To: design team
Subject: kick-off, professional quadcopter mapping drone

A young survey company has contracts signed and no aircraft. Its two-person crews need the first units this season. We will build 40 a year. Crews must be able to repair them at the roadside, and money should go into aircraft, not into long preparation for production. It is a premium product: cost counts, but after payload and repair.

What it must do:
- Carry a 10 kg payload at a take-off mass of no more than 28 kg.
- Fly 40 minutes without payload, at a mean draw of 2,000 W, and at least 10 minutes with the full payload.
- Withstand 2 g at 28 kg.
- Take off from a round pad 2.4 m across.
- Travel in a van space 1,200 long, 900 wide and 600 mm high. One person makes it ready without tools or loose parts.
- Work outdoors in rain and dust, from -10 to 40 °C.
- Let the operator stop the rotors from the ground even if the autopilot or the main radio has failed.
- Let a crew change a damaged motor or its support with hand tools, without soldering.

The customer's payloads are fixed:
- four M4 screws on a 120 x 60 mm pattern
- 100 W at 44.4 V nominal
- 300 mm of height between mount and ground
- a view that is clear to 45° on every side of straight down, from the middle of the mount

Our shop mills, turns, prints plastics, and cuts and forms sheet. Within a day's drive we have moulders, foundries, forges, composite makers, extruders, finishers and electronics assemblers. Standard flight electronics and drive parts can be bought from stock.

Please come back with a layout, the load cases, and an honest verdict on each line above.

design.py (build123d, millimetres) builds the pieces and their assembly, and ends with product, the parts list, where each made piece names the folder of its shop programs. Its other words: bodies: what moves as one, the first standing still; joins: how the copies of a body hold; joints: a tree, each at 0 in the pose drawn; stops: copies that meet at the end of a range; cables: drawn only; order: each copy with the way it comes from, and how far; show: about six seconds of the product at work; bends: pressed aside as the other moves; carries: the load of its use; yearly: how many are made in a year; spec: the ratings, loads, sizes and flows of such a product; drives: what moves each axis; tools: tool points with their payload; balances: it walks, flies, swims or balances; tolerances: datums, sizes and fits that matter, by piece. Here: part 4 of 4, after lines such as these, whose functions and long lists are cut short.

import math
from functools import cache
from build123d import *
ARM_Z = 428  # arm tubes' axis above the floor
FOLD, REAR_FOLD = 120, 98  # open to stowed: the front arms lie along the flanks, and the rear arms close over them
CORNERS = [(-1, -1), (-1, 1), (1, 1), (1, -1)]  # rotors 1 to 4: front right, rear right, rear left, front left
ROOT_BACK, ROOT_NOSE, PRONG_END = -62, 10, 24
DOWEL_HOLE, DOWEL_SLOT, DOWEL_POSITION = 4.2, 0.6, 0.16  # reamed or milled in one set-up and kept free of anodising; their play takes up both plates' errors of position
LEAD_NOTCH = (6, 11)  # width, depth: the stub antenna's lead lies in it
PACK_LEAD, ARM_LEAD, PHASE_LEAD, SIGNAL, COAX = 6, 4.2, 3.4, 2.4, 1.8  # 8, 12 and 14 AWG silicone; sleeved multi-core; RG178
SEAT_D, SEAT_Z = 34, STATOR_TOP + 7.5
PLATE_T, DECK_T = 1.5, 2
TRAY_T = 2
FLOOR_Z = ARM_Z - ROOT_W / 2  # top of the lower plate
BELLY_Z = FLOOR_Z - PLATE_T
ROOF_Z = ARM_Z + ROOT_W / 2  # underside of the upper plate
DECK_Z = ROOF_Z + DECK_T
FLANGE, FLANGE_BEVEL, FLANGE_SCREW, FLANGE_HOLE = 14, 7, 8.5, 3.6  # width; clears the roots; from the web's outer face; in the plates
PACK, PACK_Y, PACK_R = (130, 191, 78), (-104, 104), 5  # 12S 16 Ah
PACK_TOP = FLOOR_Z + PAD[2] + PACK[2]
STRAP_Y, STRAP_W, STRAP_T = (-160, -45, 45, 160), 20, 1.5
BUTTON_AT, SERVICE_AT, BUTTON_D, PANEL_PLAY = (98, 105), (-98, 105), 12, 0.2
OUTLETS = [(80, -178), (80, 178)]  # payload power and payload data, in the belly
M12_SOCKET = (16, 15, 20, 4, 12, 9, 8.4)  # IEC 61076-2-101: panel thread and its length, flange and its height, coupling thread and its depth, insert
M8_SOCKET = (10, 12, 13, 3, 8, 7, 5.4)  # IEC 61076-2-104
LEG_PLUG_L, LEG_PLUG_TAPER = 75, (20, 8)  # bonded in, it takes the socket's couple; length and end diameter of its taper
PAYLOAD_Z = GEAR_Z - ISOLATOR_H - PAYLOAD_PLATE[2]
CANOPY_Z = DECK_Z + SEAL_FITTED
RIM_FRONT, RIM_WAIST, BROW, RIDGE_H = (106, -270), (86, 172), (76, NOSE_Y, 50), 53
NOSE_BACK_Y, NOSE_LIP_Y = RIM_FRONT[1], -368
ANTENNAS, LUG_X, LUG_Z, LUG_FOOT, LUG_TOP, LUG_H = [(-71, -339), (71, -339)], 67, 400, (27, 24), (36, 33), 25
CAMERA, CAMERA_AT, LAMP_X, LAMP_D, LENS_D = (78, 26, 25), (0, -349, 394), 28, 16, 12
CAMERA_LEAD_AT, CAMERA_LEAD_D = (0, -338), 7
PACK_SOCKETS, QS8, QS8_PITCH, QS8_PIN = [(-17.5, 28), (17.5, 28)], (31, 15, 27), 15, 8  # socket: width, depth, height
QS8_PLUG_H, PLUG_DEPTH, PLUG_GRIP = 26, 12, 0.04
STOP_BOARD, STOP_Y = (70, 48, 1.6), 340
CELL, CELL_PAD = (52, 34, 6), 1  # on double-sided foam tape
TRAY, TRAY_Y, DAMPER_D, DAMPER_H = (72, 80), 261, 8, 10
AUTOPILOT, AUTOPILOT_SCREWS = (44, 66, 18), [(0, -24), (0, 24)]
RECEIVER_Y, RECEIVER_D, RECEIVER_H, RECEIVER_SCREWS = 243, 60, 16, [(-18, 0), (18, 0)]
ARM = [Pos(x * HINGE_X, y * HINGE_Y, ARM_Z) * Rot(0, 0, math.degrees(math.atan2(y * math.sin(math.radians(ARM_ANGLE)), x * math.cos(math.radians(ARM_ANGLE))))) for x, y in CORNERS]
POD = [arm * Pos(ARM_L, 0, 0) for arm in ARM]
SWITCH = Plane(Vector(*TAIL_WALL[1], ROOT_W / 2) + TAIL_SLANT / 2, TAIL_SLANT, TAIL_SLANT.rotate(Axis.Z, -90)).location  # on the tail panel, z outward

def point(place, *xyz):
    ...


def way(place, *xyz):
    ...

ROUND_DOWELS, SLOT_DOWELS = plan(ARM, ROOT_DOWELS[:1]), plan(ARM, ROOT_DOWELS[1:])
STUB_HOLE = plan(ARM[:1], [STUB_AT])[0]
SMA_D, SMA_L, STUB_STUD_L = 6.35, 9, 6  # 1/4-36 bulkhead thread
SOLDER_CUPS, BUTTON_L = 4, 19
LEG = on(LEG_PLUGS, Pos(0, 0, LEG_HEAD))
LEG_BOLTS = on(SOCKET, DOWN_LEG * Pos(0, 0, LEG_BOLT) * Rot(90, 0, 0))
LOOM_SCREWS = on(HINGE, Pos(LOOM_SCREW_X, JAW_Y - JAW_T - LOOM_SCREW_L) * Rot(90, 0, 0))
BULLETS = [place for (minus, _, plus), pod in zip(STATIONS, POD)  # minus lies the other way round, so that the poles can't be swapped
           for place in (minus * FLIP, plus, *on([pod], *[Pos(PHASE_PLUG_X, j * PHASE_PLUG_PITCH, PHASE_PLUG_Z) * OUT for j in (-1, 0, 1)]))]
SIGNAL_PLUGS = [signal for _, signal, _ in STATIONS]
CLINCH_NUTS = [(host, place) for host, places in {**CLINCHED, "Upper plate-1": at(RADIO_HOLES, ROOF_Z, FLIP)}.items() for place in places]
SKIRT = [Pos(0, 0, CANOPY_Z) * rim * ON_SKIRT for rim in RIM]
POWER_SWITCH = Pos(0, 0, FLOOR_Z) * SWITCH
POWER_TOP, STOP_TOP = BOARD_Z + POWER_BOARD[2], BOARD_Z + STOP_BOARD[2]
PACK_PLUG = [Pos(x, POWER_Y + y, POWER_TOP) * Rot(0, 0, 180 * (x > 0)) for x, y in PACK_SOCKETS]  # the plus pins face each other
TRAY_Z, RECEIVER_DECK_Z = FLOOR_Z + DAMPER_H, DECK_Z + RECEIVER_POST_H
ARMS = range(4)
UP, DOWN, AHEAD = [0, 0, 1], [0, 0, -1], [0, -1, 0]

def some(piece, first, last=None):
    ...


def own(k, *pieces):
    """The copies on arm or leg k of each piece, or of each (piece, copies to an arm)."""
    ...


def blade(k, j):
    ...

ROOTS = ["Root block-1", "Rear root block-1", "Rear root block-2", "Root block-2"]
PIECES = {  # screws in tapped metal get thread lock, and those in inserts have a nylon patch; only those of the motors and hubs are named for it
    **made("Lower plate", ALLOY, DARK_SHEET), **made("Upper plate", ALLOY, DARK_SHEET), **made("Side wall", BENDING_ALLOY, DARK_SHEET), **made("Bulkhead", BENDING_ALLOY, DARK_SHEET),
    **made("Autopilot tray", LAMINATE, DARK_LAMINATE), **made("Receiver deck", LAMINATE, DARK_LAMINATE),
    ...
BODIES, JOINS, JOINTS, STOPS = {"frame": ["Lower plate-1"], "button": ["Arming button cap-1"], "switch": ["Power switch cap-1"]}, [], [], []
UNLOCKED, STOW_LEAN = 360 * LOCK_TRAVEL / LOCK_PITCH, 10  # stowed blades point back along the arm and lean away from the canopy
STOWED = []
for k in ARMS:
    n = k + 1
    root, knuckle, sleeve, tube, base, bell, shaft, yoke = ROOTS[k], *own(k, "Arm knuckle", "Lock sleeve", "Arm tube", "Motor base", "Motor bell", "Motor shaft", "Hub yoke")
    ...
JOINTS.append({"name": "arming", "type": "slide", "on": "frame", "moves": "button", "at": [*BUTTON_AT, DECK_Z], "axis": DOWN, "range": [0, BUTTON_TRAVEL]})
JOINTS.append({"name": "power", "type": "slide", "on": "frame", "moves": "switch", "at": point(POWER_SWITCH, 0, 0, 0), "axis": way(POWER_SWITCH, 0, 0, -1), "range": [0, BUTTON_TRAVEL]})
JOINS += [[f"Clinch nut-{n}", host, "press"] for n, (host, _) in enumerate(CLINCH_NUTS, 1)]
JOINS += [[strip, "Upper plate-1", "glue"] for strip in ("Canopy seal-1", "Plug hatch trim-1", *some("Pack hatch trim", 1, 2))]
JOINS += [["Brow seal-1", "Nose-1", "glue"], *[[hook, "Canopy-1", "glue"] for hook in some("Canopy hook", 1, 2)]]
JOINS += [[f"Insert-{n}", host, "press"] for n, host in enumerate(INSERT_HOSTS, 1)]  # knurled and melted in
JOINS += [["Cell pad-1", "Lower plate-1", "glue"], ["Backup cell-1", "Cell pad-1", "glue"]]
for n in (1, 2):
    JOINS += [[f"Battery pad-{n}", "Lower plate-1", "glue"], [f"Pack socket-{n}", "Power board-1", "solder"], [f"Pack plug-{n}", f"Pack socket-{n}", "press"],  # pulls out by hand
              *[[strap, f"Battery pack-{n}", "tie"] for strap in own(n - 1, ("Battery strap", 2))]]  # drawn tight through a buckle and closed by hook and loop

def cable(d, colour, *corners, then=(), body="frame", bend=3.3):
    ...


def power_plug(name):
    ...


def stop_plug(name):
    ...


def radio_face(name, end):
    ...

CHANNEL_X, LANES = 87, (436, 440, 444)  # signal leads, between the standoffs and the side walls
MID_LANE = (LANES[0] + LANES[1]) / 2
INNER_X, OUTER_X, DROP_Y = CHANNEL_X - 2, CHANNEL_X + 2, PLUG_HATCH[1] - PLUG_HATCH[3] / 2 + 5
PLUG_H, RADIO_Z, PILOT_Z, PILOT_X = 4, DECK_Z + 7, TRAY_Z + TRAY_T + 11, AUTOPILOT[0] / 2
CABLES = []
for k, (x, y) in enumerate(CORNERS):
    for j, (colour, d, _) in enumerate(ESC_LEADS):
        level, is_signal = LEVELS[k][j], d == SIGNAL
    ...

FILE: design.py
for plug, pack_y in zip(PACK_PLUG, PACK_Y):
    for pole, colour in ((1, "red"), (-1, "black")):
        top, face, over = point(plug, pole * QS8_PITCH / 2, 0, QS8[2] + QS8_PLUG_H), pack_y - PACK[1] / 2, PACK_TOP + STRAP_T + PACK_LEAD / 2 + 1
        CABLES.append(cable(PACK_LEAD, colour, (top[0], face + 1.5, PACK_TOP - 1.5), (top[0], face - 5.5, over), (*top[:2], over), top))
for name, lane_x, lane_z, y in (("5V A", INNER_X, LANES[0], 235), ("5V B", OUTER_X, LANES[2], 241)):
    plug = power_plug(name)
    CABLES.append(cable(SIGNAL, "red", (*plug, POWER_TOP + PLUG_H), (*plug, lane_z + 1), (-lane_x, -238, lane_z + 1), (-lane_x, -200, lane_z), (-lane_x, y, lane_z), (-40, y, PILOT_Z + 4), (-PILOT_X, y, PILOT_Z + 4)))
RADIO_PLUG, PAYLOAD_PLUG, SWITCH_PLUG, KILL_PLUG = map(power_plug, ("radio", "payload", "switch", "kill"))
OUTLET_Z, NOTCH_Z = BELLY_Z + M12_SOCKET[1] + SOLDER_CUPS, ROOF_Z - LEAD_NOTCH[1] + 1
CABLES += [
    cable(SIGNAL, "red", (*RADIO_PLUG, POWER_TOP + PLUG_H), (*RADIO_PLUG, 441), (RADIO_PLUG[0], DROP_Y, 441), (RADIO_PLUG[0], DROP_Y, RADIO_Z), (RADIO_PLUG[0], radio_face("Main radio", 1), RADIO_Z)),
    cable(SIGNAL, "blue", point(POWER_SWITCH, 0, 0, -BUTTON_L), point(POWER_SWITCH, 0, 0, -BUTTON_L - 10), (48, 300, LANES[2]), (48, 230, LANES[2]), (INNER_X, 226, LANES[2]), (INNER_X, -226, LANES[2]),
          (*SWITCH_PLUG, LANES[2]), (*SWITCH_PLUG, POWER_TOP + PLUG_H)),
    cable(SIGNAL, "violet", (*stop_plug("kill"), STOP_TOP + PLUG_H), (*stop_plug("kill"), LANES[2]), (-33, 304, LANES[2]), (-48, 241, LANES[2]), (-INNER_X, 214, LANES[2]), (-INNER_X, -226, LANES[2]),
          (-52, -242, LANES[2]), (-20, -260, LANES[2]), (*KILL_PLUG, LANES[2]), (*KILL_PLUG, POWER_TOP + PLUG_H)),
    cable(3, "black", (*PAYLOAD_PLUG, POWER_TOP + 10), (*PAYLOAD_PLUG, LANES[1]), (OUTLETS[0][0] + 3, PAYLOAD_PLUG[1], LANES[1] - 1), (*OUTLETS[0], LANES[0]), (*OUTLETS[0], OUTLET_Z)),
    cable(3, "green", (*OUTLETS[1], OUTLET_Z), (*OUTLETS[1], LANES[0]), (OUTLETS[1][0], 247, LANES[0]), (40, 247, PILOT_Z + 4), (PILOT_X, 247, PILOT_Z + 4)),
    cable(SIGNAL, "green", (OUTLETS[1][0] + 3, OUTLETS[1][1], OUTLET_Z), (OUTLETS[1][0] + 3, OUTLETS[1][1], LANES[0]), (INNER_X, 160, LANES[0]), (INNER_X, -200, LANES[0]), (INNER_X, -230, LANES[0] + 1), (40, DROP_Y, LANES[1]), (40, DROP_Y, RADIO_Z),
          (40, radio_face("Main radio", 1), RADIO_Z)),
    cable(SIGNAL, "grey", (50, radio_face("Main radio", 1), RADIO_Z), (50, DROP_Y, RADIO_Z), (50, DROP_Y, LANES[1]), (OUTER_X, -234, LANES[1]), (OUTER_X, 235, LANES[1]), (40, 235, PILOT_Z + 4), (PILOT_X, 235, PILOT_Z + 4)),
    cable(3, "grey", (-4, radio_face("Remote ID module", 1), RADIO_Z), (-4, DROP_Y, RADIO_Z), (-4, DROP_Y, LANES[0]), (60, DROP_Y, LANES[0]), (OUTER_X, -240, LANES[2]), (OUTER_X, 241, LANES[2]),
          (40, 241, PILOT_Z + 4), (PILOT_X, 241, PILOT_Z + 4)),
    cable(SIGNAL, "orange", (-48, radio_face("Emergency radio", 1), RADIO_Z), (-48, DROP_Y, RADIO_Z), (-48, DROP_Y, LANES[1]), (-OUTER_X, -224, LANES[1]), (-OUTER_X, 222, LANES[1]), (-52, 246, LANES[2]),
          (-36, 312, LANES[2]), (*stop_plug("radio"), LANES[2]), (*stop_plug("radio"), STOP_TOP + PLUG_H)),
    cable(3, "grey", (7, TRAY_Y + AUTOPILOT[1] / 2, PILOT_Z + 4), (*stop_plug("autopilot"), PILOT_Z + 4), (*stop_plug("autopilot"), STOP_TOP + PLUG_H)),
    cable(SIGNAL, "black", (0, RECEIVER_Y + RECEIVER_D / 2, RECEIVER_DECK_Z + 7), (0, 284, RECEIVER_DECK_Z + 7), (0, 284, TRAY_Z + TRAY_T + AUTOPILOT[2])),
    *[cable(1.2, colour, (j, STOP_Y + CELL[1] / 2, FLOOR_Z + 4), (j, STOP_Y + 27, FLOOR_Z + 4), (j, STOP_Y + 27, 430), (j, stop_plug("cell")[1], 430), (j, stop_plug("cell")[1], STOP_TOP + PLUG_H)) for j, colour in ((-0.7, "red"), (0.7, "black"))],
    *[cable(SIGNAL, "black", (x, y, DECK_Z - deep), (x, y, 421), (math.copysign(100, x), 150, 419), (math.copysign(100, x), 215, 419), (math.copysign(42, x), 250, 421), (math.copysign(PILOT_X, x), 250, 423))
      for (x, y), deep in ((BUTTON_AT, BUTTON_L), (SERVICE_AT, M8_SOCKET[1] + SOLDER_CUPS))],
    *[cable(COAX, "brown", (x, radio_face(name, -1), RADIO_Z), (x, antenna[1], RADIO_Z), (*antenna, 440), (*antenna, LUG_Z + SMA_L)) for x, name, antenna in ((-50, "Emergency radio", ANTENNAS[0]), (50, "Main radio", ANTENNAS[1]))],
    cable(3, "black", (20, radio_face("Main radio", -1), RADIO_Z), (20, CAMERA_LEAD_AT[1], RADIO_Z), (*CAMERA_LEAD_AT, 438), (*CAMERA_LEAD_AT, CAMERA_AT[2] + CAMERA[2] / 2)),
    cable(COAX, "brown", (-18, radio_face("Remote ID module", 1), RADIO_Z), (-18, DROP_Y, RADIO_Z), (-18, DROP_Y, 442), (-40, -258, 442), point(ARM[0], ROOT_BACK - 15, 0, NOTCH_Z - ARM_Z),
          (*STUB_HOLE, NOTCH_Z), (*STUB_HOLE, DECK_Z - STUB_STUD_L)),
    cable(SIGNAL, "grey", (-53, radio_face("Emergency radio", 1), RADIO_Z), (-53, DROP_Y, RADIO_Z), (-53, DROP_Y, 432), (-INNER_X, -218, LANES[1]), (-INNER_X, -100, LANES[1]), (-CHANNEL_X, -80, MID_LANE),
          (-CHANNEL_X, 200, MID_LANE), (-CHANNEL_X, 253, LANES[0]), (-40, 253, PILOT_Z + 4), (-PILOT_X, 253, PILOT_Z + 4)),
]


# ---------------------------------------------------------------- order of assembly
def put(names, direction=None, travel=40, **more):
    return {"put": [names] if isinstance(names, str) else names, **({"from": list(direction), "travel": travel} if direction else {}), **more}


def group(name, first, *steps):
    return {"group": name, "steps": [put(first), *steps]}


def nut_steps(sheet):
    return [put(f"Clinch nut-{n}", way(place, 0, 0, 1), 5) for n, (host, place) in enumerate(CLINCH_NUTS, 1) if host == sheet]


def root_steps(k):
    n, pins = k + 1, own(k, ("Root dowel", 4))
    return [group(f"root {n}", ROOTS[k], put(pins[:2], UP), put(pins[2:], DOWN), put(f"Root liner-{n}", way(ARM[k], -1, 0, 0), 60)), put(f"@root {n}", UP)]


def arm_steps(k):
    n, out, inward = k + 1, way(ARM[k], 1, 0, 0), way(ARM[k], -1, 0, 0)
    return [
        group(f"rotor {n}", f"Motor bell-{n}", put(f"Motor shaft-{n}", UP), put(f"Magnet ring-{n}", DOWN)),
        group(f"motor {n}", f"Motor base-{n}", put([f"Bearing outer ring-{2 * n - 1}", f"Bearing inner ring-{2 * n - 1}"], DOWN), put(f"Bearing spacer-{n}", UP),
              put([f"Bearing outer ring-{2 * n}", f"Bearing inner ring-{2 * n}"], UP), put(f"Stator-{n}", UP), put(f"@rotor {n}", UP), put(f"Shaft washer-{n}", DOWN), put(f"Shaft screw with thread lock-{n}", DOWN)),
        group(f"pod {n}", f"Motor mount-{n}", put(f"@motor {n}", UP), put(own(k, ("Motor screw with thread lock", 4)), DOWN), put(own(k, "Speed controller", "Position light"), DOWN), put(own(k, ("Controller screw", 4)), DOWN)),
        group(f"arm {n}", f"Arm knuckle-{n}", put(f"Tongue liner-{n}", out, 80), put(f"Hinge bush-{2 * n - 1}", UP), put(f"Hinge bush-{2 * n}", DOWN), put(f"Arm tube-{n}", out, 60), put(f"Cross pin-{n}", UP, 50),
              put(f"Sleeve O-ring-{n}", out), put(f"Lock sleeve-{n}", inward, 90), put(own(k, ("Bullet socket", 5))[2:], out, 60), put(own(k, ("Bullet plug", 5))[2:], out, 60), put(f"Lead bung-{n}", out, 20),
              put(f"@pod {n}", out, 60), put(f"Clamp cap-{n}", UP), put(own(k, ("Clamp screw", 4)), UP), put(own(k, "Tube rivet", "Rivet mandrel"), UP)),
        put(f"@arm {n}", out, 60), put(f"Hinge pin-{n}", UP, 60), put(f"Hinge washer-{n}", DOWN), put(f"Hinge nut-{n}", DOWN), put(f"Loom screw-{n}", way(LOOM_SCREWS[k], 0, 0, 1), 12)]


def connector_steps(k):
    """Each pair is plugged together in the pack's bay, and its leads are pressed into the combs."""
    pairs = [*zip(own(k, ("Bullet socket", 5))[:2], own(k, ("Bullet plug", 5)), BULLETS[5 * k:]), (*own(k, "Signal socket", "Signal plug"), SIGNAL_PLUGS[k])]
    return [step for j, (socket, plug, place) in enumerate(pairs, 1)
            for step in (group(f"connector {k + 1}.{j}", socket, put(plug, way(place, 0, 0, 1), 10)), put(f"@connector {k + 1}.{j}", path=[[-CORNERS[k][0] * 20, 0, 0], [0, 0, 45]]))]


def propeller_steps(k):
    n, washers = k + 1, own(k, ("Friction washer", 4))
    return [group(f"propeller {n}", f"Hub yoke-{n}", put(own(k, ("Blade bush", 2)), UP), put(washers[::2], UP), put([blade(k, 0), blade(k, 1)], UP), put(washers[1::2], UP), put(own(k, ("Disc spring", 2)), UP),
                  put(f"Hub plate-{n}", UP), put(own(k, ("Pivot screw with thread lock", 2)), UP)),
            put(f"@propeller {n}", UP), put(own(k, ("Hub screw with thread lock", 4)), UP)]


def leg_steps(k):
    n, down = k + 1, way(LEG[k], 0, 0, 1)
    return [group(f"leg {n}", f"Leg-{n}", put(f"Leg plug-{n}", way(LEG[k], 0, 0, -1), LEG_PLUG_L + 5), put(f"Foot-{n}", down)),
            put(f"@leg {n}", down, 60), put(f"Leg bolt-{n}", way(LEG_BOLTS[k], 0, 0, 1), 30), put(f"Leg nut-{n}", way(LEG_BOLTS[k], 0, 0, -1), 10)]


# Service: power switch off; the canopy's five thumb screws out, its tail lifted and its hooks drawn back, for packs, radios and receiver. With the packs out, the arms' connectors come out of their combs through the hatches.
# Power board: connectors parted, nose off, four floor screws out, and it slides forward on its spacers with its feeds. Termination board and autopilot: tail off, and they slide aft.
# Arm: connectors parted, nose or tail off, loom screw slack, hinge pin out. Motor or controller: the controller's four screws out, and bung and phase connectors are drawn out of the tube.
# The roots' lower screws stay finger-tight until the deck is on their dowels.
# Each loom is drawn through its arm and root before the hinge pin goes in, and all leads are laid before the deck goes on; they have no steps of their own
ORDER = [
    put("Lower plate-1"), put("Belly frame-1", DOWN), put(some("Belly screw", 1, 8), UP), put(some("Standoff", 1, 6), UP), *[step for k in ARMS for step in root_steps(k)],
    put(some("Lower frame screw", 1, 20), DOWN), put(some("Long frame screw", 1, 2), DOWN), put(some("Lead tray", 1, 2), UP, 60),
    *[step for n, x in ((1, -1), (2, 1)) for step in (
        group(f"flank {n}", f"Side wall-{n}", *nut_steps(f"Side wall-{n}"), put(f"Arm clip-{n}", (x, 0, 0)), put(own(n - 1, ("Clip screw", 2)), (x, 0, 0))), put(f"@flank {n}", (x, 0, 0), 60),
        group(f"bulkhead {n}", f"Bulkhead-{n}", *nut_steps(f"Bulkhead-{n}")), put(f"@bulkhead {n}", UP, 60))],
    put(some("Lower wall screw", 1, 18), DOWN),
    put(some("Battery pad", 1, 2), UP), put(some("Board spacer", 1, 8), UP), put(some("Autopilot damper", 1, 4), UP), put(some("Floor screw", 1, 12), DOWN), put("Cell pad-1", UP), put("Backup cell-1", UP),
    group("power", "Power board-1", put(some("Pack socket", 1, 2), UP)),
    put("@power", path=[[0, 0, 2], [0, -FLANGE, 0], [0, 0, 45]]), put("Termination board-1", UP), put(some("Board screw", 1, 8), UP),
    group("autopilot", "Autopilot tray-1", put("Autopilot-1", UP), put(some("Tray screw", 5, 6), DOWN)), put("@autopilot", UP), put(some("Tray screw", 1, 4), UP),
    put(["Payload power socket-1", "Payload data socket-1"], DOWN), put(some("Payload socket nut", 1, 2), UP),
    put(some("Leg socket", 1, 4), DOWN), put(some("Socket screw", 1, 16), DOWN), *[step for k in ARMS for step in leg_steps(k)],
    put(some("Payload isolator", 1, 4), DOWN), put("Payload plate-1", DOWN), put(some("Payload screw", 1, 4), DOWN),
    *[step for k in ARMS for step in arm_steps(k)],
    *[step for k in ARMS for step in connector_steps(k)],
    group("tail", "Tail panel-1", put(some("Insert", 10, 13), DOWN), put(["Power switch body-1", "Power switch cap-1"], way(SWITCH, 0, 0, 1)), put("Button nut-2", way(SWITCH, 0, 0, -1))),
    put("@tail", UP, 60), put(some("Tail screw", 1, 4), DOWN),
    *[group(f"block {n}", f"Canopy block-{n}", put(f"Insert-{n}", way(skirt, 0, 0, 1))) for n, skirt in enumerate(SKIRT, 1)],
    group("receiver", "Receiver deck-1", put("Satellite receiver-1", UP), put(some("Receiver screw", 5, 6), DOWN)),
    group("deck", "Upper plate-1", *nut_steps("Upper plate-1"), *[put(f"@block {n}", UP) for n in range(1, 6)], put(some("Block screw", 1, 10), DOWN),
          put(some("Receiver post", 1, 4), UP), put(some("Deck screw", 1, 4), DOWN), put("Stub antenna-1", UP), put(["Arming button body-1", "Arming button cap-1"], UP), put("Service socket-1", UP),
          put(["Antenna nut-3", "Button nut-1", "Service nut-1"], DOWN)),
    put("@deck", UP, 60), put(some("Upper frame screw", 1, 22), UP), put(some("Upper wall screw", 1, 18), UP), put([*some("Pack hatch trim", 1, 2), "Plug hatch trim-1"], UP), put("Canopy seal-1", UP),
    put(["Main radio-1", "Emergency radio-1", "Remote ID module-1"], UP), put(some("Radio screw", 1, 6), UP), put("@receiver", UP), put(some("Receiver screw", 1, 4), UP),
    group("nose", "Nose-1", put(some("Insert", 6, 9), DOWN), put("Brow seal-1", UP), put(some("Rod antenna", 1, 2), DOWN), put(some("Antenna nut", 1, 2), UP, 120), put("Camera bracket-1", DOWN), put(some("Bracket screw", 1, 2), DOWN),
          put(["Camera-1", "Camera lens-1", "Camera lamp-1", "Camera lamp-2"], AHEAD), put("Camera screw-1", (-1, 0, 0), 15), put("Camera screw-2", (1, 0, 0), 15)),
    put("@nose", AHEAD, 80), put(some("Nose screw", 1, 2), DOWN),
    *[step for k in ARMS for step in propeller_steps(k)],
    put(some("Battery pack", 1, 2), UP, 100), put(some("Battery strap", 1, 4), in_place="threaded"), put(some("Pack plug", 1, 2), UP),
    group("canopy", "Canopy-1", put(some("Canopy hook", 1, 2), DOWN)),
    put("@canopy", turn={"at": [0, NOSE_LIP_Y - 3, CANOPY_Z + BROW[2]], "axis": [1, 0, 0], "angle": 2}, path=[[0, 10, 0], [0, 0, 70]]), *[put(f"Canopy screw-{n}", way(skirt, 0, 0, 1), 15) for n, skirt in enumerate(SKIRT, 1)],
]

RUN_UP = 1440
SHOW = [{"light": True, "seconds": 0.2}, {"move": {f"rotor {k + 1}": RUN_UP for k in ARMS}, "seconds": 2.5, "steady": True},
        {"move": {joint: value + RUN_UP * joint.startswith("rotor") for stowed in STOWED for joint, value in stowed.items()}, "seconds": 1},
        {"move": {"fold 1": FOLD, "fold 4": FOLD}, "seconds": 0.7}, {"move": {"fold 2": REAR_FOLD, "fold 3": REAR_FOLD}, "seconds": 0.6},
        {"move": {"lock 2": 0, "lock 3": 0}, "seconds": 0.4}, {"move": {"lock 2": UNLOCKED, "lock 3": UNLOCKED}, "seconds": 0.3},
        {"move": {"fold 2": 0, "fold 3": 0}, "seconds": 0.5}, {"move": {"fold 1": 0, "fold 4": 0}, "seconds": 0.5},
        {"move": {joint: 0 for stowed in STOWED for joint in stowed if not joint.startswith("rotor")}, "seconds": 0.6}]

product = {
    "name": "Professional quadcopter mapping drone",
    "yearly": 40,
    "pieces": PIECES,
    "bodies": BODIES,
    "joins": JOINS,
    "joints": JOINTS,
    "stops": STOPS,
    "bends": [[f"Arm clip-{1 + (x > 0)}", f"Arm tube-{k + 1}"] for k, (x, y) in enumerate(CORNERS) if y < 0],
    "drives": [{"joint": f"rotor {k + 1}", "by": own(k, "Stator", "Magnet ring"), "rated": 2.7, "peak": 4.2, "speed": 6000 * 6, "brake": False} for k in ARMS],
    "tools": [{"on": "Payload plate-1", "at": [0, 0, PAYLOAD_Z], "payload_kg": 10}],
    "carries": [{"on": ["Payload plate-1"], "newtons": 98}],
    "balances": True,
    "tolerances": {plate: {"general": "ISO 2768-mK", "datums": [[0, 0, 0], [*ROUND_DOWELS[0], thick / 2], [*ROUND_DOWELS[2], thick / 2]],
                           "features": [{"at": [x, y, thick / 2], "size": "H7", "position": DOWEL_POSITION} for x, y in ROUND_DOWELS]} for plate, thick in (("Lower plate", PLATE_T), ("Upper plate", DECK_T))},
    # Rails
    #   44.4 V (50.4 full), in hover 65 A empty and 123 A at 28 kg, 280 A for seconds: two 12S packs in parallel, QS8 plugs, 8 AWG, through the shunts and the main switch of the power board.
    #   5 V A and 5 V B, 1.5 A each: two fused regulators on the power board, each on its own lead to the autopilot, which feeds the satellite receiver and the remote ID module.
    #   12 V, 1.3 A: third fused regulator, to the main radio and through it to the camera and its lamps.
    #   Payload, 44.4 V behind a 3 A fuse: to the power socket in the belly.
    #   12 V, 7 mA: on the packs' side of the main switch, for its latches and gate drivers.
    #   3.3 V, 0.2 A: termination board, from the autopilot's 5 V or the backup cell, to the emergency radio; it goes off a minute after the aircraft.
    # Loads
    #   Each motor (in hover at 28 kg 2.42 N m and 31 A; at its peak 70 A and 119 N of thrust): three phase leads with bullet connectors from the 80 A controller in its pod,
    #   which takes a 12 AWG pair from the power board and a signal lead from the termination board, through the connectors in the lead tray.
    #   In that hover a motor sheds 195 W through its skin and its windows, about 45 K over the air, and a controller 27 W through its own fins, about 35 K.
    #   A phase lead, 14 AWG in silicone for 200 C, runs 35 K over the air in the tube, and gains 4 K a second at the peak.
    #   Each position light is part of that controller. The motors have no brake or encoder.
    #   Power switch in the tail: three cores to a latch on the power board, which charges the bus and then drives the main switch; a broken or pulled lead changes nothing.
    #   Stop: the kill switch of the ground station, by the emergency radio, raises both kill lines of the termination board. That latches, grounds the four signals,
    #   and by a lead of its own opens the main switch, which stays open until the power switch is put off.
    #   Emergency telemetry: a serial lead of three cores (send, receive, ground) from the emergency radio to the autopilot; it carries no supply and no kill line.
    #   Payload data socket: trigger, exposure mark, time pulse, CAN and serial lines from the autopilot, and Ethernet from the main radio.
    #   Arming button and service socket: a lead each to the autopilot. Each antenna: coaxial lead to its radio.
    "cables": CABLES,
    "order": ORDER,
    "show": SHOW,
    "spec": {"grams": 18000, "volts": 44.4, "watts": 2000, "run_hours": 0.66, "rpm": 4200, "use": "outdoor",
             "loads": [{"on": f"Motor bell-{k + 1}", "newtons": 137, "way": UP, "at": point(POD[k], 0, 0, SEAT_Z)} for k in ARMS]},  # 2 g at 28 kg
}
